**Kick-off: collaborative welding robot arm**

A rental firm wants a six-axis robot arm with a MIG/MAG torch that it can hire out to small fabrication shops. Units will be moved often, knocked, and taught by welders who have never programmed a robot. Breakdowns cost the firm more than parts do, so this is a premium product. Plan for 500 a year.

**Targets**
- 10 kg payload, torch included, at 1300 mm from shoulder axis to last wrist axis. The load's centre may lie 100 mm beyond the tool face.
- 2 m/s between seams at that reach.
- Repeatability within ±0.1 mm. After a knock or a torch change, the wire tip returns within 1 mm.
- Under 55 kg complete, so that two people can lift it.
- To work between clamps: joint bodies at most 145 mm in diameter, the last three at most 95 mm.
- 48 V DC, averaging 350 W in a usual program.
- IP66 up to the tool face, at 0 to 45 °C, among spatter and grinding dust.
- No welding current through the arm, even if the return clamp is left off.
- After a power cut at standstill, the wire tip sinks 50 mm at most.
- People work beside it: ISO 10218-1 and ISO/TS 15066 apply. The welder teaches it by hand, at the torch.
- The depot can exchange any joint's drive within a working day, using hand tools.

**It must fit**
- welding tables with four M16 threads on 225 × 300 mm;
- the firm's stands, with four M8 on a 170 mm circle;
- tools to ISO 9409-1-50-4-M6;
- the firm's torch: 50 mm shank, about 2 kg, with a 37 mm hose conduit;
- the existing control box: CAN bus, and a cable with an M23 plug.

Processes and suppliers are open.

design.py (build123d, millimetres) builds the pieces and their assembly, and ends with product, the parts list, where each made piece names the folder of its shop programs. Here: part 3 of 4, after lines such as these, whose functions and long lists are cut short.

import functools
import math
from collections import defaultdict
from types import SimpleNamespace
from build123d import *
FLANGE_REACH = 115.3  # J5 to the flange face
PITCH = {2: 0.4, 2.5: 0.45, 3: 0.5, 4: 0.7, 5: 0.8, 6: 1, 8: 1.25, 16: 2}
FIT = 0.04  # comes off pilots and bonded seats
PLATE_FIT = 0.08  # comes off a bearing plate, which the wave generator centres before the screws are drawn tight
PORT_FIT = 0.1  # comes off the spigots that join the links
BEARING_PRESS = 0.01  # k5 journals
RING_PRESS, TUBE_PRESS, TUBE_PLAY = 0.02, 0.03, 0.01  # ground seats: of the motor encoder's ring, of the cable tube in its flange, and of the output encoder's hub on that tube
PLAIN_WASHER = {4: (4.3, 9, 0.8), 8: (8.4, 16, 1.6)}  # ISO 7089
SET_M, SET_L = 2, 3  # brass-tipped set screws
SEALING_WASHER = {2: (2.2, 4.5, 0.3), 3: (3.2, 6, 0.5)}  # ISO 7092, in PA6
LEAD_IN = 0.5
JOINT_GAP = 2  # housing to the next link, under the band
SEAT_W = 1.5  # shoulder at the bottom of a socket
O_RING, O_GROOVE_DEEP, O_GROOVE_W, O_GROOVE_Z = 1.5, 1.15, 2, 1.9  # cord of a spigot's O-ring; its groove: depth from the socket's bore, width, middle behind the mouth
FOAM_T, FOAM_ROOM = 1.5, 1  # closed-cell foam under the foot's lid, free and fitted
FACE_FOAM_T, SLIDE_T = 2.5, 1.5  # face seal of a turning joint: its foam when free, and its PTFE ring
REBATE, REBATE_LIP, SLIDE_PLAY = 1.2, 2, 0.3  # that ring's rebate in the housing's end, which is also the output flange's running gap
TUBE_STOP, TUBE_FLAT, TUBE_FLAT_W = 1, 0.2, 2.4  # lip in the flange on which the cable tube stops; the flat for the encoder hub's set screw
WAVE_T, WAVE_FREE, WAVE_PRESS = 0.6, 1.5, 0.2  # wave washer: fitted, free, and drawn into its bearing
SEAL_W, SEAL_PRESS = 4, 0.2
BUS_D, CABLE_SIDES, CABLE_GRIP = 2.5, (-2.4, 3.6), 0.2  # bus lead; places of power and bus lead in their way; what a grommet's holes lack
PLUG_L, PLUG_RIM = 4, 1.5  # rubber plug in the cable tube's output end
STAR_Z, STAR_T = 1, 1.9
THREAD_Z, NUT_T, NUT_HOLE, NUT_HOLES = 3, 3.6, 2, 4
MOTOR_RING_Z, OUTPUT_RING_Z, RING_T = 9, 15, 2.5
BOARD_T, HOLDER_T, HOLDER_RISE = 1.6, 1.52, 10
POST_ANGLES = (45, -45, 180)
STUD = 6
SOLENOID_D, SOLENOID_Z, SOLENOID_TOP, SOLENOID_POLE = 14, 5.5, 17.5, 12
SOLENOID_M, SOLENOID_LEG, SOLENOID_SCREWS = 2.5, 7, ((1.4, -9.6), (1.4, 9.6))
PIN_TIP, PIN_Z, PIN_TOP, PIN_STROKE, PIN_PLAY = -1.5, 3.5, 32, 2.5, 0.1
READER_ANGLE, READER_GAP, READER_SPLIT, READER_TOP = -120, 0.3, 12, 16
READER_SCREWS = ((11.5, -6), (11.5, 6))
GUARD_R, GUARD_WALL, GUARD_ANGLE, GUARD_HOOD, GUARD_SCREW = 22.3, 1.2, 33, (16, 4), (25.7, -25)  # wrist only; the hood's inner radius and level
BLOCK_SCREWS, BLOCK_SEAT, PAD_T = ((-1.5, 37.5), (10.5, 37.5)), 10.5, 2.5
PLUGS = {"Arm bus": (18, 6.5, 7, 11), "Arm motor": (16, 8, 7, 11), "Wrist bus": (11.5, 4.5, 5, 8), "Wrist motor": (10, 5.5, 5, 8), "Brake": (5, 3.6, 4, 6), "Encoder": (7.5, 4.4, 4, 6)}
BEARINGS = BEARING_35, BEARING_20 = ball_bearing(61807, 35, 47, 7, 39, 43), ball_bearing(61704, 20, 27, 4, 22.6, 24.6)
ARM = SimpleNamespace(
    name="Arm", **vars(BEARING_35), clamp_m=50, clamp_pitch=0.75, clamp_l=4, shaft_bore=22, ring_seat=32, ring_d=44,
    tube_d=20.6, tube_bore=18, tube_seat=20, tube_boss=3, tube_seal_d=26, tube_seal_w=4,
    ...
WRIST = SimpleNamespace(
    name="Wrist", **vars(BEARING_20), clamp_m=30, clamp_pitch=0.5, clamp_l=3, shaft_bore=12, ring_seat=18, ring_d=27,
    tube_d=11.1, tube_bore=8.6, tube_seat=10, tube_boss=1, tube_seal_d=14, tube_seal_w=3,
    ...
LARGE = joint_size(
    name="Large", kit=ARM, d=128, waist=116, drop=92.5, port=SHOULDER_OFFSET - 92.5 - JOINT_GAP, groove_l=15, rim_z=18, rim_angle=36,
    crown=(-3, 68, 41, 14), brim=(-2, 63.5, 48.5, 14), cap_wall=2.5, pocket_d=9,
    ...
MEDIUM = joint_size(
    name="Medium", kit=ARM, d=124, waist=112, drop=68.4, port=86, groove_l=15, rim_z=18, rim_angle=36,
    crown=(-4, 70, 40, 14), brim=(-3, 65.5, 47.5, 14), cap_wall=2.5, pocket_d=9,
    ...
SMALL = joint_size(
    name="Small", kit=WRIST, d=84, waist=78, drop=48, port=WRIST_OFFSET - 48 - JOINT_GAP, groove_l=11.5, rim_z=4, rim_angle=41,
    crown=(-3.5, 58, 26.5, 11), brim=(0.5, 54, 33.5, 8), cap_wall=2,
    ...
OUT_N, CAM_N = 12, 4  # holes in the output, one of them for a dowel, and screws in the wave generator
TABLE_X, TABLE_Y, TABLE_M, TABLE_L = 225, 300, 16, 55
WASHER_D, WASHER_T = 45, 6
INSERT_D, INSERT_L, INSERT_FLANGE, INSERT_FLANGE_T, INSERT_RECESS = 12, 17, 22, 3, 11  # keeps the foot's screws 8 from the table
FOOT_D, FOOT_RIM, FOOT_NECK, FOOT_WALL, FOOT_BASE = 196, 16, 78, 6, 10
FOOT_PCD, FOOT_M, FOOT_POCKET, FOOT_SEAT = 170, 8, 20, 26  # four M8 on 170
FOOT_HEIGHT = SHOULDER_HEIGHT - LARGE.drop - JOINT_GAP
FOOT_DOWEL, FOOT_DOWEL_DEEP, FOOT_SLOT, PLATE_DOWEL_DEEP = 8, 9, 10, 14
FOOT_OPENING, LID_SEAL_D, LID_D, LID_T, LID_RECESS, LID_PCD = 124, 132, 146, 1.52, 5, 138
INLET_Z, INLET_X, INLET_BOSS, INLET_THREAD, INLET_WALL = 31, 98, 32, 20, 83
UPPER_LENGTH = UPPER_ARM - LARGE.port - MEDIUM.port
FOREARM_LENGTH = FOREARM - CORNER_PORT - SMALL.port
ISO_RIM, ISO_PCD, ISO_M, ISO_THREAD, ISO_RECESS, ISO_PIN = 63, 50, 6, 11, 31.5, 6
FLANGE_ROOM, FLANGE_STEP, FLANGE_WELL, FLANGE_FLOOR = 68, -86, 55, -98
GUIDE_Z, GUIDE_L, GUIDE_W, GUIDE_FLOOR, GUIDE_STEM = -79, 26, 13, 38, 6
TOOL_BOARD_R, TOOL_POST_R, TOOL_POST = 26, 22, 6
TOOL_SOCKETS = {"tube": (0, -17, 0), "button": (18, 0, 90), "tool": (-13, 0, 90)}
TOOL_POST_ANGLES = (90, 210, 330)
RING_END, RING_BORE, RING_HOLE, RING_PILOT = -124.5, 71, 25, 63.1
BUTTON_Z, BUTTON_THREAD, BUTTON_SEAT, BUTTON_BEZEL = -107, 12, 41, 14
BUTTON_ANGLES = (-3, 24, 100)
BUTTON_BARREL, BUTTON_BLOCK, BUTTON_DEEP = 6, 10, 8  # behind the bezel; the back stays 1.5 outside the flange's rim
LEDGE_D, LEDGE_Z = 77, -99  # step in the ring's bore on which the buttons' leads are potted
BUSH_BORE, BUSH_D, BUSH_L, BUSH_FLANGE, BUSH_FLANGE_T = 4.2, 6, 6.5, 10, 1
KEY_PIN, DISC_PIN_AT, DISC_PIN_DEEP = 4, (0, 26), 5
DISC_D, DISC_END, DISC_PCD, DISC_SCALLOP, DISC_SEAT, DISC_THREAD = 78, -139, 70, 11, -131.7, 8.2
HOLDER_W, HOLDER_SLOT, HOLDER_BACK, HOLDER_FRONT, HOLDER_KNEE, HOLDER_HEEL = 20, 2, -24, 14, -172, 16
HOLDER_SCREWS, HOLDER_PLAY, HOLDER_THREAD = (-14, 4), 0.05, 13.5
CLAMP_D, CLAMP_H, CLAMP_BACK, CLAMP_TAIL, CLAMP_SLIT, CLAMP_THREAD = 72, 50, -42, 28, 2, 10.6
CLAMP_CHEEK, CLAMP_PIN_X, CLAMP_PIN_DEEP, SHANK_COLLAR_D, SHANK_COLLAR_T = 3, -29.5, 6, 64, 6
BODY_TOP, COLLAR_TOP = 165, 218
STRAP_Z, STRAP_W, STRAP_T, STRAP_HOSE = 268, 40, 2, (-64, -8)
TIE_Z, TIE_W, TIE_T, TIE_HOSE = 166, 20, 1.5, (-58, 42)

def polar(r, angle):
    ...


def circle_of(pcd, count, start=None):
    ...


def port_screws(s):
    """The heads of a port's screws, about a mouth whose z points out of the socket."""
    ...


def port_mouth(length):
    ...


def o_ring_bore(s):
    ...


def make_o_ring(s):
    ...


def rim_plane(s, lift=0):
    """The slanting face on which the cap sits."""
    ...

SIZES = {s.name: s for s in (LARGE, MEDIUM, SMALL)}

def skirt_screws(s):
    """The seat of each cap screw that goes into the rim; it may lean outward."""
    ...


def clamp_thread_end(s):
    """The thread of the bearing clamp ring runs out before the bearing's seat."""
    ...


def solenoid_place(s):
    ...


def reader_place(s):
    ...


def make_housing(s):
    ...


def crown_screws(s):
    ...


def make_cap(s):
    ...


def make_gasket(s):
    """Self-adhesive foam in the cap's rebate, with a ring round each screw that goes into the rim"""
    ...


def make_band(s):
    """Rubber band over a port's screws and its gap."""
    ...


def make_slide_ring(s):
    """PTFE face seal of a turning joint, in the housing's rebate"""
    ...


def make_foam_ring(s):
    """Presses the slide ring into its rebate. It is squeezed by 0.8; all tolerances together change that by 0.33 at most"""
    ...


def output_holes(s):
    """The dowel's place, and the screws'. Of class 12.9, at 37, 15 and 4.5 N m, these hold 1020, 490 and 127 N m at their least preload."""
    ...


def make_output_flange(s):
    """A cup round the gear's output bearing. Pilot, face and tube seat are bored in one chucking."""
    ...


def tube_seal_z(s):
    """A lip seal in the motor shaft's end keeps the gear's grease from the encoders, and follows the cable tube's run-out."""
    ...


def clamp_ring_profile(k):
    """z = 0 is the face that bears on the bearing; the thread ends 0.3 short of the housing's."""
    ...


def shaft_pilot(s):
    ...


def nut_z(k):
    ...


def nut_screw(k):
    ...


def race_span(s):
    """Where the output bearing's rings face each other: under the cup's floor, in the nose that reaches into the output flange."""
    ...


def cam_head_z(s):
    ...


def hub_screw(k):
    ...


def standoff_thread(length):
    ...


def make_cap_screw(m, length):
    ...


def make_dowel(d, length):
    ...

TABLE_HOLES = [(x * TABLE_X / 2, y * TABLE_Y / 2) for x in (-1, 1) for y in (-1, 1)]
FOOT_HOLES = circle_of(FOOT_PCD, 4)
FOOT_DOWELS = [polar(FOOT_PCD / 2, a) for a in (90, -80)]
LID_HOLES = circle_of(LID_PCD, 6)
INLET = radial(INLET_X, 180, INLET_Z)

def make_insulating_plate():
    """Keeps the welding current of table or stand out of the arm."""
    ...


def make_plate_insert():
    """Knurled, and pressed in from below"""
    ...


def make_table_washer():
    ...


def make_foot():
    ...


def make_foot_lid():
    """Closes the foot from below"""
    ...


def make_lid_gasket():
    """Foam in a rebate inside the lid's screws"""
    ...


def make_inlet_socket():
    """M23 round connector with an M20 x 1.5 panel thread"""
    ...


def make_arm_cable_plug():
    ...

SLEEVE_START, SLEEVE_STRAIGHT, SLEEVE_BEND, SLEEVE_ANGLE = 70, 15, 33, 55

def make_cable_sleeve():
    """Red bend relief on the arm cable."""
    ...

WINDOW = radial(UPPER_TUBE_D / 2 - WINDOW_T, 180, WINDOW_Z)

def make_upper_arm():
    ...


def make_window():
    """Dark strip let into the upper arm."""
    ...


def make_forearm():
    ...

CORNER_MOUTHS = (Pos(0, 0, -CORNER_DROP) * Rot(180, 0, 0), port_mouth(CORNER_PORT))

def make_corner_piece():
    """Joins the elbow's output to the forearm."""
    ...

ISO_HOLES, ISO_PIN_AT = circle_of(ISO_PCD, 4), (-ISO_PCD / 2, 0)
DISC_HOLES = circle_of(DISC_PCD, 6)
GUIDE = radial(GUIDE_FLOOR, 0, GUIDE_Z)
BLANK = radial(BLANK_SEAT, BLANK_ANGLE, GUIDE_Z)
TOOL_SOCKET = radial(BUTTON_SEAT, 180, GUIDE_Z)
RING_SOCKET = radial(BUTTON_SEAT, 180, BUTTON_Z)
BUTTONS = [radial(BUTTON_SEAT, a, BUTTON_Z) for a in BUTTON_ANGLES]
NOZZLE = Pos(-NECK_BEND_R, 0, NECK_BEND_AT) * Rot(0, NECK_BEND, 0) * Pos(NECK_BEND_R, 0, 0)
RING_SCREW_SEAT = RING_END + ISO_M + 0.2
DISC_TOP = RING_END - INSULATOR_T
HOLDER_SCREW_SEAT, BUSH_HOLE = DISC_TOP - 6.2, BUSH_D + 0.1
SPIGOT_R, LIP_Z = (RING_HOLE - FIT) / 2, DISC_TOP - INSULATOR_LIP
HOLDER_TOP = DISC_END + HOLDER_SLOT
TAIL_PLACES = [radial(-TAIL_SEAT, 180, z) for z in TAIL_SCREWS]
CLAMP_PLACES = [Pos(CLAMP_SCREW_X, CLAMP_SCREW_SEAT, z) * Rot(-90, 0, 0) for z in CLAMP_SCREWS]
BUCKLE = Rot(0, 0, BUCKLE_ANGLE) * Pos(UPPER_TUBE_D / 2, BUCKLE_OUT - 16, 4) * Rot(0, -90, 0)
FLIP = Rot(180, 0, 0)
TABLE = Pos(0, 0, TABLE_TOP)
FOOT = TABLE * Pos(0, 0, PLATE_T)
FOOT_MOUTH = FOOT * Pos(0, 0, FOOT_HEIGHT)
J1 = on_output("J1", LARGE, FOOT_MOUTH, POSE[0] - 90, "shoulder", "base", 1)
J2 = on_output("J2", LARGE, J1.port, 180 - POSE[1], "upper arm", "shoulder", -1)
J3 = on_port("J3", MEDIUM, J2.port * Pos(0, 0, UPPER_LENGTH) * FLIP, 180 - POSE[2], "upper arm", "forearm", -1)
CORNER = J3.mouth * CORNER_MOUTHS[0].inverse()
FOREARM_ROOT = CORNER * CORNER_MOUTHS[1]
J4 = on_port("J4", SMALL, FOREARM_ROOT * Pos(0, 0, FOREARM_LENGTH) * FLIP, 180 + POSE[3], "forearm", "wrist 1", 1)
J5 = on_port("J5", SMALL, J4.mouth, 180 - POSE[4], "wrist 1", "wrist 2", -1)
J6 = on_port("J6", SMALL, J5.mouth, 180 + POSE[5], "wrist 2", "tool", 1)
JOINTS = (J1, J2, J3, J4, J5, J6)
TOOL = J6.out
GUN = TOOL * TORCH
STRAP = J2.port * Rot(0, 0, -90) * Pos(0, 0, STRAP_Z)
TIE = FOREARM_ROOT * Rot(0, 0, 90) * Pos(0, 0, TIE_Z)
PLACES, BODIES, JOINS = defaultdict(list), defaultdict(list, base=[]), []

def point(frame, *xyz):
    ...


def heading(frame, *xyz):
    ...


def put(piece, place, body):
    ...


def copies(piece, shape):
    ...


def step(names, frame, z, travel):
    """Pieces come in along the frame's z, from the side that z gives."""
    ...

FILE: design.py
def first(*names):
    return {"put": list(names)}


def group(name, steps, frame, z, travel):
    return [{"group": name, "steps": steps}, step("@" + name, frame, z, travel)]


def fit(piece, places, body, travel, z=1):
    """Copies that come in side by side, all along the first one's z."""
    return step([put(piece, place, body) for place in places], places[0], z, travel)


def fit_each(piece, places, body, travel):
    return [fit(piece, [place], body, travel) for place in places]


def plug_kind(k, use):
    return {"brake": "Brake", "button": "Brake", "encoder": "Encoder", "tool": "Encoder", "motor": f"{k.name} motor"}.get(use, f"{k.name} bus")


def fit_board(piece, k, sockets, frame, body, plugs):
    """A board with its sockets soldered on, and the plugs that go into them."""
    board = put(piece, frame, body)
    soldered, plugged = [], []
    for use, (x, y, angle) in sockets.items():
        kind, place = plug_kind(k, use), frame * Pos(x, y, BOARD_T) * Rot(0, 0, angle)
        soldered.append(put(f"{kind} socket", place, body))
        plugged.append(put(f"{kind} plug", place, body))
        JOINS.append([soldered[-1], board, "solder"])
        plugs[use] = place * Pos(0, 0, PLUGS[kind][3])
    return group(board, [first(board), step(soldered, frame, 1, 15)], frame, 1, 60), step(plugged, frame, 1, 12)


def post_name(k, length):
    return f"Standoff M{k.post_m} x {length}"


def put_bearing(b, place, inner, outer):
    return [put(f"Bearing {b.number} inner ring", place, inner), put(f"Bearing {b.number} outer ring", place, outer)]


def fit_sealed_screws(piece, m, seats, body, travel):
    """Screws that each get a sealing washer."""
    return [one for seat in seats for one in (fit(f"Sealing washer M{m}", [seat], body, travel), fit(piece, [seat * Pos(0, 0, SEALING_WASHER[m][2])], body, travel))]


def fit_o_rings(body, *seats):
    """Each is stretched over its spigot into the groove; a seat is a size and the mouth of its socket."""
    return {"put": [put(f"{s.name} O-ring", mouth * Pos(0, 0, -O_GROOVE_Z), body) for s, mouth in seats], "in_place": "threaded"}


def fit_drive(j):
    """Motor and gear go in from the output end."""
    s, k, at, out, rotor = j.size, j.size.kit, j.at, j.out, f"{j.name} rotor"
    own = lambda piece, place, body: put(f"{s.name} {piece}", place, body)
    kit = lambda piece, place, body: put(f"{k.name} {piece}", place, body)
    ring_of = lambda frame, pcd, count, z: [frame * Pos(x, y, z) * FLIP for x, y in circle_of(pcd, count)]
    deep = s.z_holder - s.z_face + 10
    j.housing, j.stator, j.magnets, j.shaft = own("housing", at, j.body), own("stator", at, j.body), own("rotor", at, rotor), own("motor shaft", at, rotor)
    front, rear = (put_bearing(k, at * Pos(0, 0, z), rotor, j.body) for z in (s.z_hub - k.bearing_w, s.z_rear))
    plate, seal = own("bearing plate", at, j.body), kit("shaft seal", at * Pos(0, 0, s.z_plate), j.body)
    j.cam, j.cup = own("wave generator", at, rotor), own("flexspline", out, j.carries)
    gear = [own("circular spline", at, j.body), j.cup, own("output bearing outer ring", at, j.body), own("output bearing inner ring", out, j.carries)]
    flange, j.tube = own("output flange", out, j.carries), own("cable tube", at, j.carries)
    pin_at, screws_at = output_holes(s)
    dowel, plug = own("output dowel", out * Pos(*pin_at, s.z_web), j.carries), own("tube plug", at * Pos(0, 0, s.z_tube), j.carries)
    JOINS.extend([[j.stator, j.housing, "glue"], [j.magnets, j.shaft, "glue"], [j.tube, flange, "press"], [seal, plate, "press"], [front[0], j.shaft, "press"], [rear[0], j.shaft, "press"],
                  [dowel, flange, "press"], [plug, j.tube, "press"]])
    return [
        first(j.housing),
        step(rear, at, -1, deep),
        fit(f"{k.name} bearing clamp ring", [at * Pos(0, 0, s.z_rear)], j.body, deep, -1),
        step([j.stator, own("windings", at, j.body)], at, -1, deep),
        *group(f"{j.name} motor shaft", [first(j.shaft), step(j.magnets, at, -1, 50), step(front, at, -1, 25)], at, -1, deep),
        *group(f"{j.name} bearing plate", [first(plate), step(seal, at, -1, 10), fit(f"{k.name} wave washer", [at * Pos(0, 0, s.z_washer)], j.body, 15)], at, -1, deep),
        step(j.cam, at, -1, deep),
        fit(f"{k.name} cam screw", ring_of(at, k.cam_pcd, CAM_N, cam_head_z(s)), rotor, deep),
        step(gear, at, -1, deep),
        fit(f"{s.name} gear screw", ring_of(at, s.gear_pcd, s.gear_n, s.z_head), j.body, s.gear_l + 20),
        *group(f"{j.name} output flange", [first(flange), step(dowel, at, -1, 25), step(j.tube, at, 1, 35), fit_o_rings(j.carries, (s, j.mouth))], at, -1, deep),
        fit(f"{s.name} output screw", [out * Pos(x, y, s.z_web) * FLIP for x, y in screws_at], j.carries, s.out_l + 15),
        step(plug, at, -1, 20)]


def fit_brake(j):
    """Slip clutch and both encoder rings go on the shaft and the cable tube from the cap end, and the solenoid beside them."""
    s, k, rotor = j.size, j.size.kit, f"{j.name} rotor"
    deck, pin_at = j.at * Pos(0, 0, s.z_deck), j.at * solenoid_place(s)
    levels = {"friction ring": 0, "brake star": STAR_Z, "keyed washer": STAR_Z + STAR_T, "brake spring": 0, "brake nut": 0}
    clutch = [put(f"{k.name} {piece}", deck * Pos(0, 0, z), rotor) for piece, z in levels.items()]
    motor_ring, output_ring = put(f"{k.name} motor encoder ring", deck, rotor), put(f"{k.name} output encoder ring", deck, j.carries)
    j.solenoid, j.pin = put("Brake solenoid", pin_at, j.body), put("Brake pin", pin_at, f"{j.name} brake pin")
    j.spring = put("Brake pin spring", pin_at * Pos(0, 0, SOLENOID_POLE), j.body)
    seal = put(f"{k.name} tube seal", j.at * Pos(0, 0, tube_seal_z(s)), rotor)
    JOINS.extend([[motor_ring, j.shaft, "press"], [seal, j.shaft, "press"]])
    return [
        *[step(name, deck, 1, 60) for name in clutch], fit("Set screw", [deck * nut_screw(k)], rotor, 8),
        *[step(name, deck, 1, 60) for name in (motor_ring, seal, output_ring)], fit("Set screw", [deck * hub_screw(k)], j.carries, 15),
        step([j.solenoid, j.pin, j.spring], deck, 1, 60),
        fit("Solenoid screw", [pin_at * Pos(x, y, SOLENOID_LEG) for x, y in SOLENOID_SCREWS], j.body, 60)]


def fit_on_bulkhead(j):
    """A wrist's lead guard, or the heat block and the cap's posts of J1 to J3."""
    s, deck = j.size, j.at * Pos(0, 0, j.size.z_deck)
    if s.kit is WRIST:
        return [fit("Lead guard", [deck], j.body, 60), fit("Guard screw", [deck * Pos(*polar(*GUARD_SCREW), SOLENOID_LEG)], j.body, 60)]
    block, pad = put("Heat block", deck, j.body), put("Gap pad", deck, j.body)
    JOINS.append([pad, block, "glue"])
    return [step(block, deck, 1, 60), fit("Block screw", [deck * Pos(x, y, BLOCK_SEAT) for x, y in BLOCK_SCREWS], j.body, 60), step(pad, deck, 1, 60),
            fit(post_name(ARM, s.cap_post), [deck * Pos(polar(ARM.post_r, a)) for a in s.crown_screws], j.body, 60)]


def fit_electrics(j):
    """Readers, board and cable holder follow."""
    s, k = j.size, j.size.kit
    reader_at, posts = j.at * reader_place(s), lambda z: [j.at * Pos(*polar(k.post_r, a), z) for a in POST_ANGLES]
    holder, grommet = (put(piece, j.at * Pos(0, 0, s.z_holder), j.body) for piece in (f"{k.name} cable holder", f"{s.name} grommet"))
    board, plugs = fit_board(f"{k.name} drive board", k, k.sockets, j.at * Pos(0, 0, s.z_board), j.body, j.plugs)
    return [
        fit("Motor encoder reader", [reader_at], j.body, 60),
        fit("Output encoder reader", [reader_at], j.body, 60),
        fit("Reader screw", [reader_at * Pos(x, y, READER_TOP) for x, y in READER_SCREWS], j.body, 60),
        fit(post_name(k, k.board_z), posts(s.z_deck), j.body, 60),
        *board,
        fit(post_name(k, HOLDER_RISE), posts(s.z_board + BOARD_T), j.body, 40),
        plugs,
        *group(holder, [first(holder), step(grommet, j.at, 1, 10)], j.at, 1, 30),
        fit(f"{k.name} board screw", posts(s.z_holder + HOLDER_T), j.body, 30)]


def fit_module(j, frame, z):
    return group(j.name, fit_drive(j) + fit_brake(j) + fit_on_bulkhead(j) + fit_electrics(j), frame, z, 45)


def fit_face_seal(j, z):
    return [fit(f"{j.size.name} {piece}", [j.mouth], j.carries, 40, z) for piece in ("foam ring", "slide ring")[::z]]


def fit_port_screws(s, mouth, body):
    return fit_each(f"{s.kit.name} port screw", [mouth * place for place in port_screws(s)], body, 20)


def fit_cap(j):
    s = j.size
    cap, gasket = put(f"{s.name} cap", j.at, j.body), put(f"{s.name} gasket", j.at * rim_plane(s).location, j.body)
    JOINS.append([gasket, cap, "glue"])
    return [*group(cap, [first(cap), step(gasket, j.at, -1, 110)], j.at, 1, 110),
            *fit_sealed_screws(f"{s.kit.name} cap screw", s.cap_m, [j.at * seat for seat in crown_screws(s) + skirt_screws(s)], j.body, 90)]


def fit_foot():
    plate, foot = put("Insulating plate", TABLE, "base"), put("Foot", FOOT, "base")
    inserts = fit("Plate insert", [TABLE * Pos(x, y, INSERT_RECESS) for x, y in FOOT_HOLES], "base", 35, -1)
    dowels = fit("Foot dowel", [FOOT * Pos(x, y, -PLATE_DOWEL_DEEP) for x, y in FOOT_DOWELS], "base", 25)
    JOINS.extend([[name, plate, "press"] for name in inserts["put"] + dowels["put"]])
    lid = FOOT * Pos(0, 0, LID_RECESS - LID_T)
    return [first(plate), inserts, dowels,
            *group("foot", [first(foot), fit("Inlet socket", [FOOT * INLET], "base", 20), fit("Lid gasket", [FOOT * Pos(0, 0, LID_RECESS + FOAM_ROOM - FOAM_T)], "base", 15, -1),
                            fit("Foot lid", [lid], "base", 15, -1), fit("Lid screw", [lid * Pos(xy) * FLIP for xy in LID_HOLES], "base", 15)], FOOT, 1, 20),
            fit("Washer M8", [FOOT * Pos(x, y, FOOT_SEAT) for x, y in FOOT_HOLES], "base", 60),
            fit("Foot screw", [FOOT * Pos(x, y, FOOT_SEAT + PLAIN_WASHER[FOOT_M][2]) for x, y in FOOT_HOLES], "base", 90)]

def fit_arm():
    upper_arm, window = put("Upper arm", J2.port, "upper arm"), put("Window", J2.port * WINDOW, "upper arm")
    forearm = put("Forearm", FOREARM_ROOT, "forearm")
    JOINS.append([window, upper_arm, "glue"])
    return [
        *fit_face_seal(J1, 1), *fit_module(J1, FOOT_MOUTH, 1), *fit_port_screws(LARGE, FOOT_MOUTH, "base"),
        *fit_face_seal(J2, 1), *fit_module(J2, J1.port, 1), *fit_port_screws(LARGE, J1.port, "shoulder"),
        *group(upper_arm, [first(upper_arm), fit_o_rings("upper arm", (LARGE, J2.port), (MEDIUM, J3.port))], J2.port, 1, 30),
        *fit_port_screws(LARGE, J2.port, "upper arm"), step(window, J2.port * WINDOW, 1, 10),
        *fit_module(J3, J2.port, 1), *fit_port_screws(MEDIUM, J3.port, "upper arm"), *fit_face_seal(J3, -1),
        step(put("Corner piece", CORNER, "forearm"), J3.mouth, -1, 40), *fit_port_screws(MEDIUM, J3.mouth, "forearm"),
        *group(forearm, [first(forearm), fit_o_rings("forearm", (MEDIUM, FOREARM_ROOT), (SMALL, J4.port))], FOREARM_ROOT, 1, 30),
        *fit_port_screws(MEDIUM, FOREARM_ROOT, "forearm"),
        *fit_module(J4, J4.port, -1), *fit_port_screws(SMALL, J4.port, "forearm"), *fit_face_seal(J4, -1),
        *fit_module(J5, J5.port, -1), *fit_port_screws(SMALL, J5.port, "wrist 1"), *fit_face_seal(J5, -1),
        *fit_module(J6, J6.port, -1), *fit_port_screws(SMALL, J6.port, "wrist 2"), *fit_face_seal(J6, -1)]


TOOL_PLUGS = {}


def fit_tool_flange():
    flange, button = put("Tool flange", TOOL, "tool"), put("Guiding button", TOOL * GUIDE, "tool")
    posts = lambda z: [TOOL * Pos(*polar(TOOL_POST_R, a), z) for a in TOOL_POST_ANGLES]
    board, plugs = fit_board("Tool board", WRIST, TOOL_SOCKETS, TOOL * Pos(0, 0, FLANGE_FLOOR + TOOL_POST), "tool", TOOL_PLUGS)
    JOINS.append([button, flange, "glue"])
    steps = [first(flange), step(button, TOOL * GUIDE, 1, 15), fit("Tool socket", [TOOL * TOOL_SOCKET], "tool", 15), *fit_sealed_screws("Blanking screw", 3, [TOOL * BLANK], "tool", 15),
             fit(post_name(WRIST, TOOL_POST), posts(FLANGE_FLOOR), "tool", 50), *board, fit("Wrist board screw", posts(FLANGE_FLOOR + TOOL_POST + BOARD_T), "tool", 40), plugs]
    return [*group("tool flange", steps, TOOL, -1, 35), *fit_port_screws(SMALL, J6.mouth, "tool")]


BANDS = [(LARGE, FOOT_MOUTH, "base"), (LARGE, J1.port, "shoulder"), (LARGE, J2.port, "upper arm"), (MEDIUM, J3.port, "upper arm"), (MEDIUM, J3.mouth, "forearm"),
         (MEDIUM, FOREARM_ROOT, "forearm"), (SMALL, J4.port, "forearm"), (SMALL, J5.port, "wrist 1"), (SMALL, J6.port, "wrist 2"), (SMALL, J6.mouth, "tool")]
BUTTON_COLOURS = ("Red", "Green", "Dark")


def fit_torch():
    ring, pin = put("Button ring", TOOL, "tool"), put("Flange dowel", TOOL * Pos(*ISO_PIN_AT, -FLANGE_REACH - 5), "tool")
    buttons = [step([put(f"{colour} button bezel", TOOL * place, "tool"), put(f"{colour} button", TOOL * place, "tool")], TOOL * place, 1, 20) for colour, place in zip(BUTTON_COLOURS, BUTTONS)]
    disc, disc_pin = put("Holder disc", TOOL, "tool"), put("Ceramic pin", TOOL * Pos(*DISC_PIN_AT, DISC_TOP - DISC_PIN_DEEP), "tool")
    arm, key = put("Holder arm", TOOL, "tool"), put("Clamp pin", GUN * Pos(CLAMP_PIN_X, 0, CLAMP_H / 2 - CLAMP_PIN_DEEP), "tool")
    clamp, body, shank = (put(piece, GUN, "tool") for piece in ("Torch clamp", "Torch body", "Torch shank"))
    head = [body, shank, put("Conduit collar", GUN, "tool")]
    holder = [first(arm), step(disc, TOOL, 1, 10), fit("Holder screw", [TOOL * Pos(x, 0, HOLDER_SCREW_SEAT) for x in HOLDER_SCREWS], "tool", 30), step(disc_pin, TOOL, 1, 10),
              *group("torch clamp", [first(clamp), step(key, GUN, 1, 10)], GUN * Rot(0, 90, 0), 1, 30), fit("Tail screw", [GUN * place for place in TAIL_PLACES], "tool", 90),
              fit("Insulating disc", [TOOL], "tool", 15)]
    scallops = lambda z: [TOOL * Pos(x, y, DISC_SEAT - z) * FLIP for x, y in DISC_HOLES]
    JOINS.extend([[pin, ring, "press"], [disc_pin, disc, "glue"], [key, clamp, "press"], [clamp, shank, "clamp"],
                  [arm, disc, "glue"], [arm, clamp, "glue"]])  # epoxy fills the holder's play, and the three are exchanged as one
    neck = [fit("Swan neck", [GUN], "tool", 30, -1), *(fit(piece, [GUN * NOZZLE], "tool", 110, -1) for piece in ("Nozzle insulator", "Tip holder", "Contact tip", "Gas nozzle"))]
    return [
        *group("button ring", [first(ring), step(pin, TOOL, 1, 40), fit("Tool socket", [TOOL * RING_SOCKET], "tool", 15), *buttons], TOOL, -1, 40),
        fit("Ring screw, thread lock", [TOOL * Pos(x, y, RING_SCREW_SEAT) * FLIP for x, y in ISO_HOLES], "tool", 30),
        *group("holder", holder, TOOL, -1, 10),
        fit("Insulating bush", scallops(0), "tool", 15), fit("Washer M4", scallops(BUSH_FLANGE_T), "tool", 15), fit("Disc screw", scallops(BUSH_FLANGE_T + PLAIN_WASHER[4][2]), "tool", 20),
        step(head, GUN, 1, 140), fit("Clamp screw", [GUN * place for place in CLAMP_PLACES], "tool", 40),
        *neck, fit("Tool plug", [TOOL * TOOL_SOCKET, TOOL * RING_SOCKET], "tool", 15)]


def fit_out():
    """On the welding table: screws, arm cable and the hose pack's straps."""
    inlet = [put(piece, FOOT * INLET, "base") for piece in ("Arm cable plug", "Cable sleeve")]
    strap, tail, tie = put("Hose strap", STRAP, "upper arm"), put("Strap tail", STRAP, "upper arm"), put("Hose tie", TIE, "forearm")
    buckle = put("Strap buckle", STRAP * BUCKLE, "upper arm")
    JOINS.extend([[strap, "Upper arm-1", "tie"], [tie, "Forearm-1", "tie"]])  # one is drawn tight in its buckle, the other closed by hook and loop
    return [fit("Table washer", [FOOT * Pos(x, y) for x, y in TABLE_HOLES], "base", 20),
            fit("Table screw", [FOOT * Pos(x, y, WASHER_T) for x, y in TABLE_HOLES], "base", 60),
            step(inlet, FOOT * INLET, 1, 25), {"put": [strap, tail], "in_place": "tied"}, step(buckle, STRAP, 1, 60), {"put": [tie], "in_place": "tied"}]


# All screws but those of the caps and the table go in with thread lock; the port screws have it under their heads too, as a sealant. Gear and output screws are of class 12.9.
ORDER = [*fit_foot(), *fit_arm(), *fit_tool_flange(),
         {"put": [put(f"{s.name} band", mouth, body) for s, mouth, body in BANDS], "in_place": "threaded"},  # they are stretched over the links into their grooves
         *[one for j in JOINTS for one in fit_cap(j)], *fit_torch(), *fit_out()]

# ================================================================ cables
UP, DOWN = (0, 0, 1), (0, 0, -1)


def via(body, frame, xyz, way):
    return [body, point(frame, *xyz), heading(frame, *way)]


def back(run):
    return [[body, at, [-v for v in way]] for body, at, way in run[::-1]]


def arch(body, frame, start, end, bend=math.inf):
    """Up from start and down to end: over a half circle, or level between two bends of the given radius."""
    a, b = Vector(start), Vector(end)
    level, across = max(a.Z, b.Z), Vector(b.X - a.X, b.Y - a.Y)
    r, x = min(bend, across.length / 2), across.normalized()
    centres = Vector(a.X, a.Y, level) + x * r, Vector(b.X, b.Y, level) - x * r
    stations = [(0, 0), (0, 45), (0, 90), *[(1, 90)] * (across.length > 2 * r + 1), (1, 135), (1, 180)]
    turn = [via(body, frame, centres[i] - x * c * r + Vector(0, 0, n * r), x * n + Vector(0, 0, c)) for i, (c, n) in ((i, polar(1, angle)) for i, angle in stations)]
    return [via(body, frame, a, UP)] * (a.Z < level - 1) + turn + [via(body, frame, b, DOWN)] * (b.Z < level - 1)


def terminal(j, use, along=0):
    """Where a lead leaves its plug, in the joint's frame."""
    return (j.at.inverse() * j.plugs[use] * Pos(along, 0, 0)).position


def through_tube(j, side):
    """From the board, through the grommet and out at the output flange."""
    s = j.size
    plug_top, off = terminal(j, "tube", side), (j.at.inverse() * j.plugs["tube"] * Pos(side, 0, 0)).position - terminal(j, "tube")
    return [*arch(j.body, j.at, plug_top, (off.X, off.Y, s.z_holder + 0.5), s.kit.bend), *[via(j.carries, j.at, (off.X, off.Y, s.z_tube + z), DOWN) for z in (PLUG_L, -PLUG_RIM)]]


def to_port(j, side):
    """From the board, past its flat edge and over the bulkhead, toward the port."""
    s, k = j.size, j.size.kit
    plug_top, (x, y, z) = terminal(j, "port", side), k.drop
    return [*arch(j.body, j.at, plug_top, (x, y - side, s.z_deck + z), k.bend + 1), via(j.body, j.at, (s.sleeve_r + k.over[0], y - side, s.z_deck + k.over[1]), (1, 0.1, -1.2))]


def in_link(body, frame, z, side):
    return via(body, frame, (side, 0, z), UP)


def harness(side):
    """The seven sections from the inlet to the tool board; side: how far this cable lies from the middle of its way."""
    foot = [via("base", FOOT * INLET, (0, side, -10), DOWN), via("base", FOOT, (-30, -side, INLET_Z), (1, 0, 0))]
    corner = [via("forearm", CORNER, (18, side, -18), (1, 0, 1)), in_link("forearm", FOREARM_ROOT, 0, side), in_link("forearm", FOREARM_ROOT, FOREARM_LENGTH - 10, side)]
    thin = side * WRIST.spread
    slack = [via("tool", TOOL * Rot(0, 0, angle), (12 + thin, 0, SMALL.z_tube - 7.5), (out, -1, 0)) for angle, out in ((60, 0.6), (10, 0), (-40, 0.3))]  # lets the plug go in before the flange goes on
    return [foot + back(through_tube(J1, side)),
            to_port(J1, side) + back(through_tube(J2, side)),
            to_port(J2, side) + [in_link("upper arm", J2.port, z, side) for z in (20, UPPER_LENGTH - 20)] + back(to_port(J3, side)),
            through_tube(J3, side) + corner + back(to_port(J4, thin)),
            through_tube(J4, thin) + back(to_port(J5, thin)),
            through_tube(J5, thin) + back(to_port(J6, thin)),
            through_tube(J6, thin) + slack + [via("tool", TOOL_PLUGS["tube"], (-thin, 0, 0), DOWN)]]


def joint_leads(j):
    s, k = j.size, j.size.kit
    edge, level = k.board_r + 0.9, s.z_board + BOARD_T
    inward = max(k.lead[0] - s.stator_d / 2 + 1.4, 0)  # a wrist's lead hole lies outside its windings
    winding = via(j.body, j.at, (*polar(k.lead[0] - inward, k.lead[1]), s.z_under - 1 - 1.2 * bool(inward)), UP)
    motor = [winding, *arch(j.body, j.at, (*polar(*k.lead), s.z_deck - 1), terminal(j, "motor"), k.bend + 1)]
    coil = via(j.body, j.at * solenoid_place(s), (0, SOLENOID_D / 2, SOLENOID_POLE + 2), (0.6, 1, 0))
    brake = [coil, *arch(j.body, j.at, (*polar(edge, k.pin_angle + 24), level), terminal(j, "brake"))]
    readers = [[via(j.body, j.at * reader_place(s), (READER_SCREWS[0][0] + 1, -8.5, z), (0.1, -1, 0)), *arch(j.body, j.at, (*polar(edge, READER_ANGLE - turn), level), terminal(j, "encoder", along), k.bend)]
               for z, turn, along in ((9, 40, -1.5), (13.5, 34, 1.5))]
    return [cable(k.lead_d, "black rubber", motor), cable(1.2, "red plastic", brake), *[cable(1.2, "grey plastic", run) for run in readers]]


def cable(d, finish, run):
    return {"d": d, "finish": finish, "through": run}


def tool_leads():
    inside = []
    for use, seat, depth, side in (("button", GUIDE, 4, 1), ("tool", TOOL_SOCKET, 7, -1)):
        top = (TOOL.inverse() * TOOL_PLUGS[use]).position
        inside.append([via("tool", TOOL, top, UP), via("tool", TOOL, (top.X + side * (GUIDE_Z - top.Z), 0, GUIDE_Z), (side, 0, 0)), via("tool", TOOL * seat, (0, 0, -depth), UP)])
    ring = lambda angle, r, y, z, way: via("tool", TOOL * Rot(0, 0, angle), (r, y, z), way)
    behind, ledge, buttons = BUTTON_SEAT - BUTTON_DEEP, (RING_BORE + LEDGE_D) / 4, []
    for row, end in enumerate(BUTTON_ANGLES[::-1]):  # two cores from each button, round the ledge to the solder cups of the ring's socket
        for pole in (1, -1):
            across, level = 1.2 * (row - 1), LEDGE_Z + 0.8 + 1.2 * row
            start = [ring(end, behind + 0.8, pole, BUTTON_Z + BUTTON_BLOCK / 2 - 0.1, UP), ring(end, behind + 1.3, pole + 1, LEDGE_Z, (0.3, 0.6, 1))]
            round_ledge = [ring(angle, ledge + pole / 2, 0, level, (0, 1, 0)) for angle in range(160, end + 10, -15)][::-1]
            finish = [ring(180, behind + 0.4, across, LEDGE_Z - 2, DOWN), ring(180, behind, across, BUTTON_Z + pole + 2, DOWN), ring(180, BUTTON_SEAT - 7, across, BUTTON_Z + pole, (1, 0, -0.3))]
            buttons.append(start + round_ledge + finish)
    patch = arch("tool", TOOL * TOOL_SOCKET, (0, 0, 28), (GUIDE_Z - BUTTON_Z, 0, 28))
    return [cable(d, "grey plastic", run) for d, run in zip((1.2, 3), inside)] + [cable(0.8, "grey plastic", run) for run in buttons] + [cable(4, "black rubber", patch)]


def smooth(run):
    """Heads each point of a run from the one before to the one after."""
    at = [Vector(p) for _, p in run]
    legs = [(b - a).normalized() for a, b in zip(at, at[1:])]
    return [[body, p, [round(v, 4) for v in (a + b).normalized()]] for (body, p), a, b in zip(run, [legs[0], *legs], [*legs, legs[-1]])]


HOSE_WAY = [*[("base", point(TABLE, *p)) for p in ((-146, -400, 19), (-134, -345, 34), (-135, -290, 60), (-130, -235, 112))],
            *[("upper arm", point(STRAP, *p)) for p in ((-115, 10, -304), (-99, 16, -219), (-90, 14, -150), (-76, 2, -75), (*STRAP_HOSE, 0), (-88, 14, 60), (-134, 66, 135), (-136, 125, 195), (-95, 205, 235))],
            *[("forearm", point(TIE, *p)) for p in ((20, 120, -190), (-28, 68, -60), (*TIE_HOSE, 0), (-74, 16, 41), (-92, -30, 99), (-101, -90, 160))],
            *[("tool", point(GUN, *p)) for p in ((-54, -88, 319), (-18, -40, 294), (-3, -10, 256), (0, 0, COLLAR_TOP), (0, 0, BODY_TOP - 30))]]
SLEEVE_END = FOOT * INLET * Pos(SLEEVE_BEND, 0, SLEEVE_START + SLEEVE_STRAIGHT) * Rot(0, SLEEVE_ANGLE, 0) * Pos(-SLEEVE_BEND, 0, 0)
ARM_CABLE = [via("base", FOOT * INLET, (0, 0, 21), UP), via("base", FOOT * INLET, (0, 0, SLEEVE_START + SLEEVE_STRAIGHT), UP), via("base", SLEEVE_END, (0, 0, 0), UP),
             via("base", TABLE, (-213, -12, 17), (0.35, -0.7, -0.6)), via("base", TABLE, (-186, -50, 5), (0.55, -0.83, 0)), via("base", TABLE, (-168, -160, 5), (0, -1, 0))]
POWER_D = (*[LARGE.power_d] * 3, MEDIUM.power_d, *[SMALL.power_d] * 3)


# ================================================================ what each piece is
def made(folder, material, finish, **more):
    return {"folder": folder, "material": material, "finish": finish, **more}


def bought(name, material, finish, grams, *threads, **more):
    return {"bought": name, "material": material, "finish": finish, "grams": grams, **({"threads": list(threads)} if threads else {}), **more}


def thread(d, z0, z1, male=True, pitch=None, at=(0, 0)):
    return {"male": male, "d": d, "pitch": pitch or PITCH[d], "from": [*at, z0], "to": [*at, z1]}


LIGHT, DARK, BRIGHT = "#cbc8bd paint", "#484947 paint", "aluminium"
CAP_SCREWS = {"Table screw": (TABLE_M, TABLE_L), "Foot screw": (FOOT_M, 45), "Lid screw": (3, 6), "Reader screw": (2, 20), "Blanking screw": (3, 5), "Ring screw, thread lock": (ISO_M, 12),
              "Solenoid screw": (SOLENOID_M, 12), "Guard screw": (SOLENOID_M, 12), "Block screw": (ARM.post_m, 16), "Disc screw": (4, 16), "Holder screw": (6, 16), "Tail screw": (6, 20), "Clamp screw": (5, 20),
              **{f"{s.name} gear screw": (s.gear_m, s.gear_l) for s in SIZES.values()}, **{f"{s.name} output screw": (s.out_m, s.out_l) for s in SIZES.values()},
              **{f"{s.kit.name} cap screw": (s.cap_m, s.cap_l) for s in SIZES.values()},
              **{f"{k.name} cam screw": (k.cam_m, k.cam_l) for k in (ARM, WRIST)}, **{f"{k.name} board screw": (k.post_m, 6) for k in (ARM, WRIST)}}
TABLE_SCREWS = [f"Table screw-{i + 1}" for i in range(len(TABLE_HOLES))]
STANDOFFS = [(ARM, ARM.board_z), (ARM, HOLDER_RISE), (ARM, LARGE.cap_post), (ARM, MEDIUM.cap_post), (WRIST, WRIST.board_z), (WRIST, HOLDER_RISE), (WRIST, TOOL_POST)]


def screws(piece):
    return copies(piece, make_cap_screw(*CAP_SCREWS[piece]))


def sized_pieces(s):
    """The gear's maker builds these units to order, from its stock long cups and cams in slimmer rings, and holds mounting face to output face within 0.1;
    the motors are wound to order"""
    gear = f"strain wave reducer, hollow cup unit size {s.gear}, {s.ratio} to 1, {s.shock} N m momentary, with lip-sealed crossed roller output bearing for {s.tilt} N m of static moment"
    motor = f"frameless brushless torque motor {s.stator_d} x {s.stack}, bore {s.rotor_bore}, 48 V, {s.torque} N m at {s.amps[0]} A, {s.amps[1]} A peak"
    folder, g = s.name.lower() + "_", s.grams
    pieces = {
        "housing": made(folder + "housing", "aluminium A356", LIGHT, threads=[thread(s.kit.clamp_m, s.z_under, clamp_thread_end(s), False, s.kit.clamp_pitch)]),
        "cap": made(folder + "cap", "PC-ABS", "#555652 plastic"),
        "gasket": made(folder + "gasket", "foam", "black rubber"), "foam ring": made(folder + "foam_ring", "foam", "black rubber"), "band": made(folder + "band", "rubber EPDM", "black rubber"),
        "slide ring": made(folder + "slide_ring", "PTFE", "white plastic"), "output flange": made(folder + "output_flange", *(("steel C45", "blackened steel") if s is LARGE else ("aluminium 7075-T6", BRIGHT))),
        "cable tube": made(folder + "cable_tube", "stainless steel 303", "steel"), "bearing plate": made(folder + "bearing_plate", "aluminium 6061-T6", BRIGHT),
        "motor shaft": made(folder + "motor_shaft", "alloy steel 42CrMo4", "steel", threads=[thread(s.kit.journal, s.z_deck + THREAD_Z, s.z_deck + MOTOR_RING_Z - LEAD_IN, pitch=1)]),
        "circular spline": bought(gear, "steel", "blackened steel", g["spline"]), "wave generator": bought(gear, "steel", "steel", g["cam"]),
        "flexspline": bought(gear, "steel", "steel", g["cup"]), "output bearing outer ring": bought(gear, "steel", "steel", g["outer"]),
        "output bearing inner ring": bought(gear, "steel", "steel", g["inner"], *[thread(s.out_m, s.z_face, race_span(s)[1], False, at=xy) for xy in output_holes(s)[1]]),
        "output dowel": {"bought": f"ISO2338 {s.out_m}x{s.dowel_l}"}, "O-ring": {"bought": f"ORING {o_ring_bore(s)}x{O_RING}"},
        "tube plug": bought(f"split rubber plug for a {s.kit.tube_bore} bore, cables {s.power_d} and {BUS_D}", "rubber EPDM", "black rubber", 1),
        "stator": bought(motor, "steel", "#55585c paint", g["stack"]), "windings": bought(motor, "copper", "copper", g["windings"]), "rotor": bought(motor, "steel", "steel", g["rotor"]),
        "grommet": bought(f"split grommet for a {s.kit.tube_bore + 3} hole in {HOLDER_T:.1f} sheet, cables {s.power_d} and {BUS_D}", "rubber EPDM", "black rubber", 1)}
    return {f"{s.name} {name}": piece for name, piece in pieces.items()}


def kit_pieces(s):
    """Disc springs and encoder rings are ordered to these sizes"""
    k, folder, weight = s.kit, s.kit.name.lower() + "_", (s.kit.journal / 20) ** 2
    pieces = {
        "friction ring": made(folder + "friction_ring", "phosphor bronze", "bronze"), "brake star": made(folder + "brake_star", "steel C45", "blackened steel"),
        "keyed washer": made(folder + "keyed_washer", "phosphor bronze", "bronze"),
        "cable holder": made(folder + "cable_holder", "aluminium 5052-H32", BRIGHT), "drive board": made(folder + "drive_board", "FR4", "green plastic"),
        "brake nut": made(folder + "brake_nut", "steel C45", "blackened steel", threads=[thread(k.journal, nut_z(k), nut_z(k) + NUT_T, False, 1)]),
        "bearing clamp ring": made(folder + "bearing_clamp_ring", "steel C45", "blackened steel", threads=[thread(k.clamp_m, *(z for _, z in clamp_ring_profile(k)[3:5]), pitch=k.clamp_pitch)]),
        "tube seal": bought(f"radial shaft seal {k.tube_seat} x {k.tube_seal_d} x {k.tube_seal_w}, NBR", "rubber NBR", "black rubber", round(0.4 * weight, 1)),
        "shaft seal": bought(f"radial shaft seal {k.journal} x {k.seal_d} x {SEAL_W}, NBR", "rubber NBR", "black rubber", round(weight)),
        "wave washer": bought(f"wave spring washer for a {k.bearing_d} bearing bore, {WAVE_FREE} high when free", "spring steel", "steel", round(0.3 * weight, 1), flexible=True),
        "brake spring": bought(f"disc spring {k.ring_d} x {k.journal + 0.2} x {k.spring_t} for slip clutches, {k.spring_free} high when free", "spring steel", "blackened steel", round(1.7 * weight * k.spring_t, 1)),
        "motor encoder ring": bought(f"magnetic encoder ring {k.ring_d} x {k.ring_seat}, absolute, 17 bit", "stainless steel 430", "blackened steel", round(6 * weight)),
        "output encoder ring": bought(f"magnetic encoder ring {k.ring_d} x {k.tube_seat}, absolute, 19 bit, with hub", "stainless steel 430", "blackened steel", round(8 * weight),
                                      {**thread(SET_M, 0, 0, False), "from": point(hub_screw(k), 0, 0, 0), "to": point(hub_screw(k), 0, 0, -SET_L)}),
        "port screw": {"bought": f"ISO10642 M{s.port_m}x{s.port_l}"}}
    return {f"{k.name} {name}": piece for name, piece in pieces.items()}


def bearing_pieces():
    return {f"Bearing {b.number} {ring} ring": bought(f"thin ball bearing {b.number}-2RS, clearance C3, {b.journal} x {b.bearing_d} x {b.bearing_w}", "steel", "steel", round(share * (b.bearing_d ** 2 - b.journal ** 2) * b.bearing_w, 1))
            for b in BEARINGS for ring, share in (("inner", 0.0015), ("outer", 0.0027))}


def plug_pieces():
    names = {"Arm bus": "latching connector, 3 x 30 A and 3 signal contacts, 6 pitch", "Arm motor": "latching connector, 3 x 30 A and 2 signal contacts, 5.5 pitch",
             "Wrist bus": "latching connector, 3 x 15 A and 3 signal contacts, 4 pitch", "Wrist motor": "latching connector, 3 x 8 A and 2 signal contacts, 3.5 pitch",
             "Brake": "latching connector, 2 ways, 2 pitch", "Encoder": "latching connector, 2 x 4 ways, 1.5 pitch"}
    return {f"{kind} {half}": bought(name, "PA6", finish, round(math.prod(PLUGS[kind][:3]) / 1000, 2)) for kind, name in names.items() for half, finish in (("socket", "white plastic"), ("plug", "black plastic"))}


def button_pieces():
    """A flat, short-stroke type whose potted leads leave sideways."""
    pieces = {}
    for colour, finish in zip(BUTTON_COLOURS, ("#c0281e plastic", "#2fae6a plastic", "#2a2a2a plastic")):
        name = f"push button M12 x 0.75, {BUTTON_DEEP} deep, 24 V, {colour.lower()}"
        pieces[f"{colour} button bezel"] = bought(name, "stainless steel 304", "chrome", 6, thread(BUTTON_THREAD, 0, -BUTTON_BARREL, pitch=0.75))
        pieces[f"{colour} button"] = bought(name, "PC", finish, 1)
    return pieces


TORCH_NAME = "MIG/MAG robot torch, 350 A, gas-cooled, 50 shank, 15 degree neck"
SOLENOID_NAME = f"tubular pull solenoid {SOLENOID_D} x 12, 9 V 2 W, 40 ohms, for pull-in from 48 V, stroke {PIN_STROKE}, with hardened brake pin, release knob and return spring"
STRAP_NAME = "webbing strap 40 wide with cam buckle"
ARM_CABLE_NAME = "M23 hybrid plug with bend relief, 48 V 30 A"
PIECES = {
    "Insulating plate": made("insulating_plate", "phenolic laminate", "#642e20 plastic"),
    "Plate insert": made("plate_insert", "stainless steel 303", "steel", threads=[thread(FOOT_M, -INSERT_FLANGE_T, INSERT_L, False)]),
    "Table washer": bought(f"DIN 6340 heavy washer 17 x {WASHER_D} x {WASHER_T}", "steel", "zinc steel", 62),
    "Foot": made("foot", "aluminium A356", LIGHT), "Foot lid": made("foot_lid", "aluminium 5052-H32", BRIGHT), "Lid gasket": made("lid_gasket", "foam", "black rubber"),
    "Upper arm": made("upper_arm", "aluminium A356", DARK), "Window": made("window", "acrylic", "black plastic"),
    "Corner piece": made("corner_piece", "aluminium A356", LIGHT), "Forearm": made("forearm", "aluminium A356", DARK),
    "Tool flange": made("tool_flange", "aluminium 6061-T6", BRIGHT), "Tool board": made("tool_board", "FR4", "green plastic"),
    "Button ring": made("button_ring", "aluminium 6061-T6", "black paint"), "Holder disc": made("holder_disc", "aluminium 6061-T6", BRIGHT),
    "Holder arm": made("holder_arm", "aluminium 6061-T6", BRIGHT), "Torch clamp": made("torch_clamp", "aluminium 6061-T6", BRIGHT),
    "Insulating disc": made("insulating_disc", "phenolic laminate", "black plastic"), "Heat block": made("heat_block", "aluminium 6061-T6", BRIGHT), "Lead guard": made("lead_guard", "PA12", "white plastic"),
    **sized_pieces(LARGE), **sized_pieces(MEDIUM), **sized_pieces(SMALL), **kit_pieces(LARGE), **kit_pieces(SMALL), **bearing_pieces(), **plug_pieces(), **button_pieces(),
    **{name: {"bought": f"ISO4762 M{m}x{length}", "finish": "zinc steel"} for name, (m, length) in CAP_SCREWS.items()},
    **{post_name(k, length): bought(f"male-female hexagon standoff M{k.post_m} x {length} + {STUD}, {k.post_af} across flats, brass", "brass", "brass", round(length / 5),
                                    thread(k.post_m, 0, -STUD), thread(k.post_m, length, length - standoff_thread(length), False)) for k, length in STANDOFFS},
    **{f"Sealing washer M{m}": bought(f"nylon sealing washer {bore} x {d} x {thick}", "PA6", "black plastic", 0.01) for m, (bore, d, thick) in SEALING_WASHER.items()},
    "Foot dowel": {"bought": f"ISO2338 {FOOT_DOWEL}x20"}, "Flange dowel": {"bought": f"ISO2338 {ISO_PIN}x12"}, "Clamp pin": {"bought": f"ISO2338 {KEY_PIN}x10"},
    **{f"Washer M{m}": {"bought": f"ISO7089 M{m}", "finish": "zinc steel"} for m in PLAIN_WASHER},
    "Ceramic pin": bought(f"zirconia dowel pin {KEY_PIN} x 12", "ceramic", "white plastic", 0.9),
    "Insulating bush": bought(f"insulating shoulder bush M4, {BUSH_D} x {BUSH_L}, flange {BUSH_FLANGE}", "PPS-GF40", "black plastic", 0.3),
    "Set screw": bought(f"set screw with brass tip M{SET_M} x {SET_L}", "steel", "blackened steel", 0.06, thread(SET_M, 0, 0.6 - SET_L)),
    "Gap pad": bought(f"thermal gap pad {PAD_T} thick, 5 W/mK, insulating, self-adhesive", "silicone", "#8fa6b8 plastic", 4),
    "Motor encoder reader": bought("magnetic encoder reader, absolute, 17 bit, 3.3 V", "PA6-GF30", "black plastic", 3),
    "Output encoder reader": bought("magnetic encoder reader, absolute, 19 bit, 3.3 V", "PA6-GF30", "blue plastic", 2),
    "Brake solenoid": bought(SOLENOID_NAME, "steel", "zinc steel", 13), "Brake pin": bought(SOLENOID_NAME, "steel", "steel", 4), "Brake pin spring": bought(SOLENOID_NAME, "spring steel", "steel", 0.1),
    "Inlet socket": bought("M23 hybrid panel socket, 48 V 30 A, 3 power and 3 signal contacts, M20 x 1.5", "brass", "nickel", 55, thread(INLET_THREAD, 0, -10, pitch=1.5), thread(23, 8, 20, pitch=1)),
    "Arm cable plug": bought(ARM_CABLE_NAME, "brass", "nickel", 110, thread(23, 8, 20, False, 1)), "Cable sleeve": bought(ARM_CABLE_NAME, "TPE", "#c0281e plastic", 6),
    "Guiding button": bought("sealed rubber key switch 26 x 13, 3.3 V", "silicone", "black rubber", 3),
    "Tool socket": bought("M8 panel socket, 8 ways, 24 V 2 A", "brass", "nickel", 7, thread(8, 0, -7, pitch=1), thread(8, 4, 10, pitch=1)),
    "Tool plug": bought("M8 plug, 8 ways, moulded on its patch lead", "TPU", "black plastic", 6, thread(8, 4, 10, False, 1)),
    "Torch body": bought(TORCH_NAME, "PA6-GF30", "#1b1b1c plastic", 520), "Torch shank": bought(TORCH_NAME, "brass", "chrome", 760), "Swan neck": bought(TORCH_NAME, "stainless steel 304", "#8a8580 steel", 420),
    "Conduit collar": bought(TORCH_NAME, "PA6", "#222223 plastic", 50), "Nozzle insulator": bought(TORCH_NAME, "PPS-GF40", "#c79a55 plastic", 14), "Gas nozzle": bought(TORCH_NAME, "copper", "#85735a steel", 120),
    "Tip holder": bought(TORCH_NAME, "brass", "brass", 70), "Contact tip": bought(TORCH_NAME, "copper", "copper", 12),
    "Hose strap": bought(STRAP_NAME, "fabric", "black fabric", 25), "Strap tail": bought(STRAP_NAME, "fabric", "black fabric", 10), "Strap buckle": bought(STRAP_NAME, "zinc", "zinc steel", 45),
    "Hose tie": bought("hook-and-loop strap 20 wide with eye", "fabric", "#b5222c fabric", 12)}


def drawing(datums, *features):
    return {"general": "ISO 2768-mK", "datums": datums, "features": list(features)}


def fit_at(d, z, size, **more):
    return {"at": [0, d / 2, z], "size": size, "ra": 1.6, **more}


def level(r, z, place=0.05):
    return {"at": [-r, 0, z], "place": place}


def socket_fits(s, mouth):
    """A socket's bore, and the two faces that set the squeeze of its foam ring."""
    return [{"at": point(mouth, 0, s.socket / 2, -1.5), "size": "H8", "position": 0.1}, {"at": point(mouth, 0, (s.socket / 2 + s.groove_r) / 2, 0), "place": 0.05},
            {"at": point(mouth, 0, s.socket / 2 - SEAT_W / 2, -s.socket_depth), "place": 0.05}]


def socket_datums(s, mouth):
    return [point(mouth, 0, s.socket / 2 - SEAT_W / 2, -s.socket_depth), point(mouth, 0, s.socket / 2, -1.5)]


def spigot_fit(s, mouth):
    return {"at": point(mouth, 0, (s.socket - PORT_FIT) / 2, -4), "size": "js8", "ra": 1.6}


def close_fits(s):
    """Gear, bearing plate and both motor bearings share one axis. The levels leave the wave washer 0.4 to 0.9 of room, the brake pin 0.2 over the star,
    and the output flange 1 under the housing at least."""
    k, mouth = s.kit, Pos(0, 0, s.z_mouth)
    seat, gear, lip = [0, s.gear_d / 2 - 1.5, s.z_seat], [0, s.gear_d / 2, s.z_plate], (k.bearing_d + k.outer_bore) / 4
    collar, journal, face, tube_seat = (k.inner_d + k.journal) / 4, k.journal + BEARING_PRESS, [0, s.hub_d / 2 - 1, s.z_face], k.tube_seat + TUBE_PRESS
    slide = s.rebate_r - 1.5
    return {f"{s.name} housing": drawing([seat, gear], fit_at(s.gear_d, s.z_plate, "H7"), fit_at(s.stator_d, s.z_stack + 2, "H8"), fit_at(k.bearing_d, s.z_rear + 2, "H7"), level(lip, s.z_deck - k.lip),
                                         level(k.ring_d / 2 + 3, s.z_deck, 0.1), {**level(slide, REBATE - s.drop, 0.03), "ra": 0.8}, *socket_fits(s, port_mouth(s.port))),
            f"{s.name} bearing plate": drawing([seat, [0, (s.gear_d - PLATE_FIT) / 2, s.z_plate + 1.5]], fit_at(s.gear_d - PLATE_FIT, s.z_plate + 1.5, "js7"), fit_at(k.bearing_d, s.z_hub - 2, "H7"),
                                               fit_at(k.seal_d, s.z_plate + 2, "H8"), level(k.bearing_d / 2 - 0.5, s.z_washer), level(s.gear_d / 2 - 1.5, s.z_plate, 0.02)),
            f"{s.name} motor shaft": drawing([[-collar, 0, s.z_rear], [0, journal / 2, s.z_rear + 2]], fit_at(journal, s.z_hub - 2, "js5"), fit_at(journal, s.z_rear + 2, "js5"), level(collar, s.z_hub),
                                             fit_at(s.rotor_bore - FIT, s.z_stack + 2, "js7"), fit_at(k.ring_seat + RING_PRESS, s.z_deck + MOTOR_RING_Z + 1, "js5"),
                                             fit_at(k.tube_seal_d, tube_seal_z(s) + 1, "H8"), level(k.journal / 2 - 1, s.z_plate - 1 - shaft_pilot(s))),
            f"{s.name} output flange": drawing([face, [0, s.pilot_d / 2, s.z_face + 1]], fit_at(s.pilot_d, s.z_face + 1, "H7"), fit_at(k.tube_seat, s.z_face - 3, "H6", position=0.03), spigot_fit(s, mouth),
                                               level(s.socket / 2 - 2, s.z_mouth - s.socket_depth, 0.03), level(s.socket / 2 - 2, -s.drop, 0.05)),
            f"{s.name} cable tube": drawing([[0, k.tube_seat / 2 - 0.35, s.z_tube + TUBE_STOP], [0, tube_seat / 2, s.z_face - 3]], fit_at(tube_seat, s.z_face - 3, "js5"),
                                            {**fit_at(k.tube_seat - TUBE_PLAY, tube_seal_z(s) + 1, "h6", position=0.02), "ra": 0.4}),
            f"{s.name} slide ring": drawing([[0, slide, JOINT_GAP + REBATE]], level(slide, JOINT_GAP + REBATE - SLIDE_T))}


def link_fits(near, far, length):
    ends = (near, Pos()), (far, Pos(0, 0, length) * FLIP)
    return drawing([[0, near.groove_r - 1, 0], [0, (near.socket - PORT_FIT) / 2, -4]], *[spigot_fit(s, mouth) for s, mouth in ends], level(far.groove_r - 1, length, 0.1))

LINK_FITS = {"Foot": drawing([[0, FOOT_D / 2 - 4, 0], [0, LARGE.socket / 2, FOOT_HEIGHT - 1.5]], *socket_fits(LARGE, Pos(0, 0, FOOT_HEIGHT))),
             "Corner piece": drawing(socket_datums(MEDIUM, CORNER_MOUTHS[0]), *socket_fits(MEDIUM, CORNER_MOUTHS[0])[:2], socket_fits(MEDIUM, CORNER_MOUTHS[1])[0]),
             "Upper arm": link_fits(LARGE, MEDIUM, UPPER_LENGTH), "Forearm": link_fits(MEDIUM, SMALL, FOREARM_LENGTH)}
FLANGE_FITS = drawing([[0, 20, -FLANGE_REACH], [0, ISO_RECESS / 2, 3 - FLANGE_REACH]], fit_at(ISO_RECESS, 3 - FLANGE_REACH, "H7"), fit_at(ISO_RIM, 3 - FLANGE_REACH, "h8"),
                      {"at": [*ISO_PIN_AT, 3 - FLANGE_REACH], "d": ISO_PIN, "size": "H7", "position": 0.03}, *socket_fits(SMALL, Pos(0, 0, SMALL.z_mouth)))
RING_FITS = drawing([[0, 20, -FLANGE_REACH], [0, RING_PILOT / 2, 0.7 - FLANGE_REACH]], fit_at(RING_PILOT, 0.7 - FLANGE_REACH, "H8"), fit_at(RING_HOLE, RING_END + 2, "H7"))
INSULATOR_FITS = drawing([[20, 0, RING_END], [0, SPIGOT_R, RING_END + 1]], fit_at(2 * SPIGOT_R, RING_END + 1, "js7"), fit_at(DISC_D, DISC_TOP - 0.35, "H7"))
DISC_FITS = drawing([[20, 0, DISC_TOP], [0, (DISC_D - FIT) / 2, DISC_TOP - 2.5]], fit_at(DISC_D - FIT, DISC_TOP - 2.5, "js7"))
HOLDER_FITS = drawing([[0, -HOLDER_W / 2, HOLDER_KNEE], [HOLDER_BACK + 2, 0, HOLDER_TOP]], {"at": [0, HOLDER_W / 2, HOLDER_KNEE], "place": 0.03})  # its width locates disc and clamp


def motions(j, angle, travel):
    """A joint's own axis, its rotor and its brake pin."""
    s, at, axis = j.size, point(j.at, 0, 0, 0), heading(j.at, 0, 0, j.sense)
    on, moves = (j.carries, j.body) if s is LARGE else (j.body, j.carries)
    return [{"name": j.name, "type": "hinge", "on": on, "moves": moves, "at": at, "axis": axis, "range": [-travel - angle, travel - angle]},
            {"name": f"{j.name} rotor", "type": "hinge", "on": j.body, "moves": f"{j.name} rotor", "at": at, "axis": axis},
            {"name": f"{j.name} brake", "type": "slide", "on": j.body, "moves": f"{j.name} brake pin", "at": point(j.at * solenoid_place(s), 0, 0, PIN_Z), "axis": heading(j.at, *DOWN), "range": [0, PIN_STROKE],
             "holds_by": "load"}]  # the solenoid's field holds the pin up, and its spring drops it between the star's teeth when the brake rail is cut


WELD_PASS = [((-30, 18, -6, -8, -20, 10), 1.2, False), ((-28.5, 30.2, -8.6, -9.2, 3.4, 20.3), 0.6, False), ((-19.3, 24.9, -1.1, -11.7, 3.7, 9), 1, True),
             ((-8.8, 20.9, 4.5, -14.7, 3.6, -2.5), 1, True), ((2.6, 18.7, 7.7, -17.9, 2.6, -13.8), 1, True), ((0, 0, 0, 0, 0, 0), 1.2, False)]

if __name__ == "__main__":
    assembly = Compound(children=[
        *copies("Insulating plate", make_insulating_plate()),  # Insulating plate
        *copies("Plate insert", make_plate_insert()),  # Plate insert
        *copies("Table washer", make_table_washer()),  # Table washer
        *copies("Foot", make_foot()),  # Foot
        *copies("Foot lid", make_foot_lid()),  # Foot lid
        *copies("Lid gasket", make_lid_gasket()),  # Lid gasket
        *copies("Inlet socket", make_inlet_socket()),  # Inlet socket
        *copies("Arm cable plug", make_arm_cable_plug()),  # Arm cable plug
        *copies("Cable sleeve", make_cable_sleeve()),  # Cable sleeve
        *copies("Upper arm", make_upper_arm()),  # Upper arm
        *copies("Window", make_window()),  # Window
        *copies("Corner piece", make_corner_piece()),  # Corner piece
        *copies("Forearm", make_forearm()),  # Forearm
        *copies("Large housing", make_housing(LARGE)),  # Large housing
        *copies("Medium housing", make_housing(MEDIUM)),  # Medium housing
        *copies("Small housing", make_housing(SMALL)),  # Small housing
        *copies("Large cap", make_cap(LARGE)),  # Large cap
        *copies("Medium cap", make_cap(MEDIUM)),  # Medium cap
        *copies("Small cap", make_cap(SMALL)),  # Small cap
        *copies("Large gasket", make_gasket(LARGE)),  # Large gasket
        *copies("Medium gasket", make_gasket(MEDIUM)),  # Medium gasket
        *copies("Small gasket", make_gasket(SMALL)),  # Small gasket
        *copies("Large band", make_band(LARGE)),  # Large band
        *copies("Medium band", make_band(MEDIUM)),  # Medium band
        *copies("Small band", make_band(SMALL)),  # Small band
        *copies("Large slide ring", make_slide_ring(LARGE)),  # Large slide ring
        *copies("Medium slide ring", make_slide_ring(MEDIUM)),  # Medium slide ring
        *copies("Small slide ring", make_slide_ring(SMALL)),  # Small slide ring
        *copies("Large foam ring", make_foam_ring(LARGE)),  # Large foam ring
        *copies("Medium foam ring", make_foam_ring(MEDIUM)),  # Medium foam ring
        *copies("Small foam ring", make_foam_ring(SMALL)),  # Small foam ring
        *copies("Large O-ring", make_o_ring(LARGE)),  # Large O-ring
        *copies("Medium O-ring", make_o_ring(MEDIUM)),  # Medium O-ring
        *copies("Small O-ring", make_o_ring(SMALL)),  # Small O-ring
        *copies("Large output flange", make_output_flange(LARGE)),  # Large output flange
        *copies("Medium output flange", make_output_flange(MEDIUM)),  # Medium output flange
        *copies("Small output flange", make_output_flange(SMALL)),  # Small output flange
        *copies("Large output dowel", make_dowel(LARGE.out_m, LARGE.dowel_l)),  # Large output dowel
        *copies("Medium output dowel", make_dowel(MEDIUM.out_m, MEDIUM.dowel_l)),  # Medium output dowel
        *copies("Small output dowel", make_dowel(SMALL.out_m, SMALL.dowel_l)),  # Small output dowel
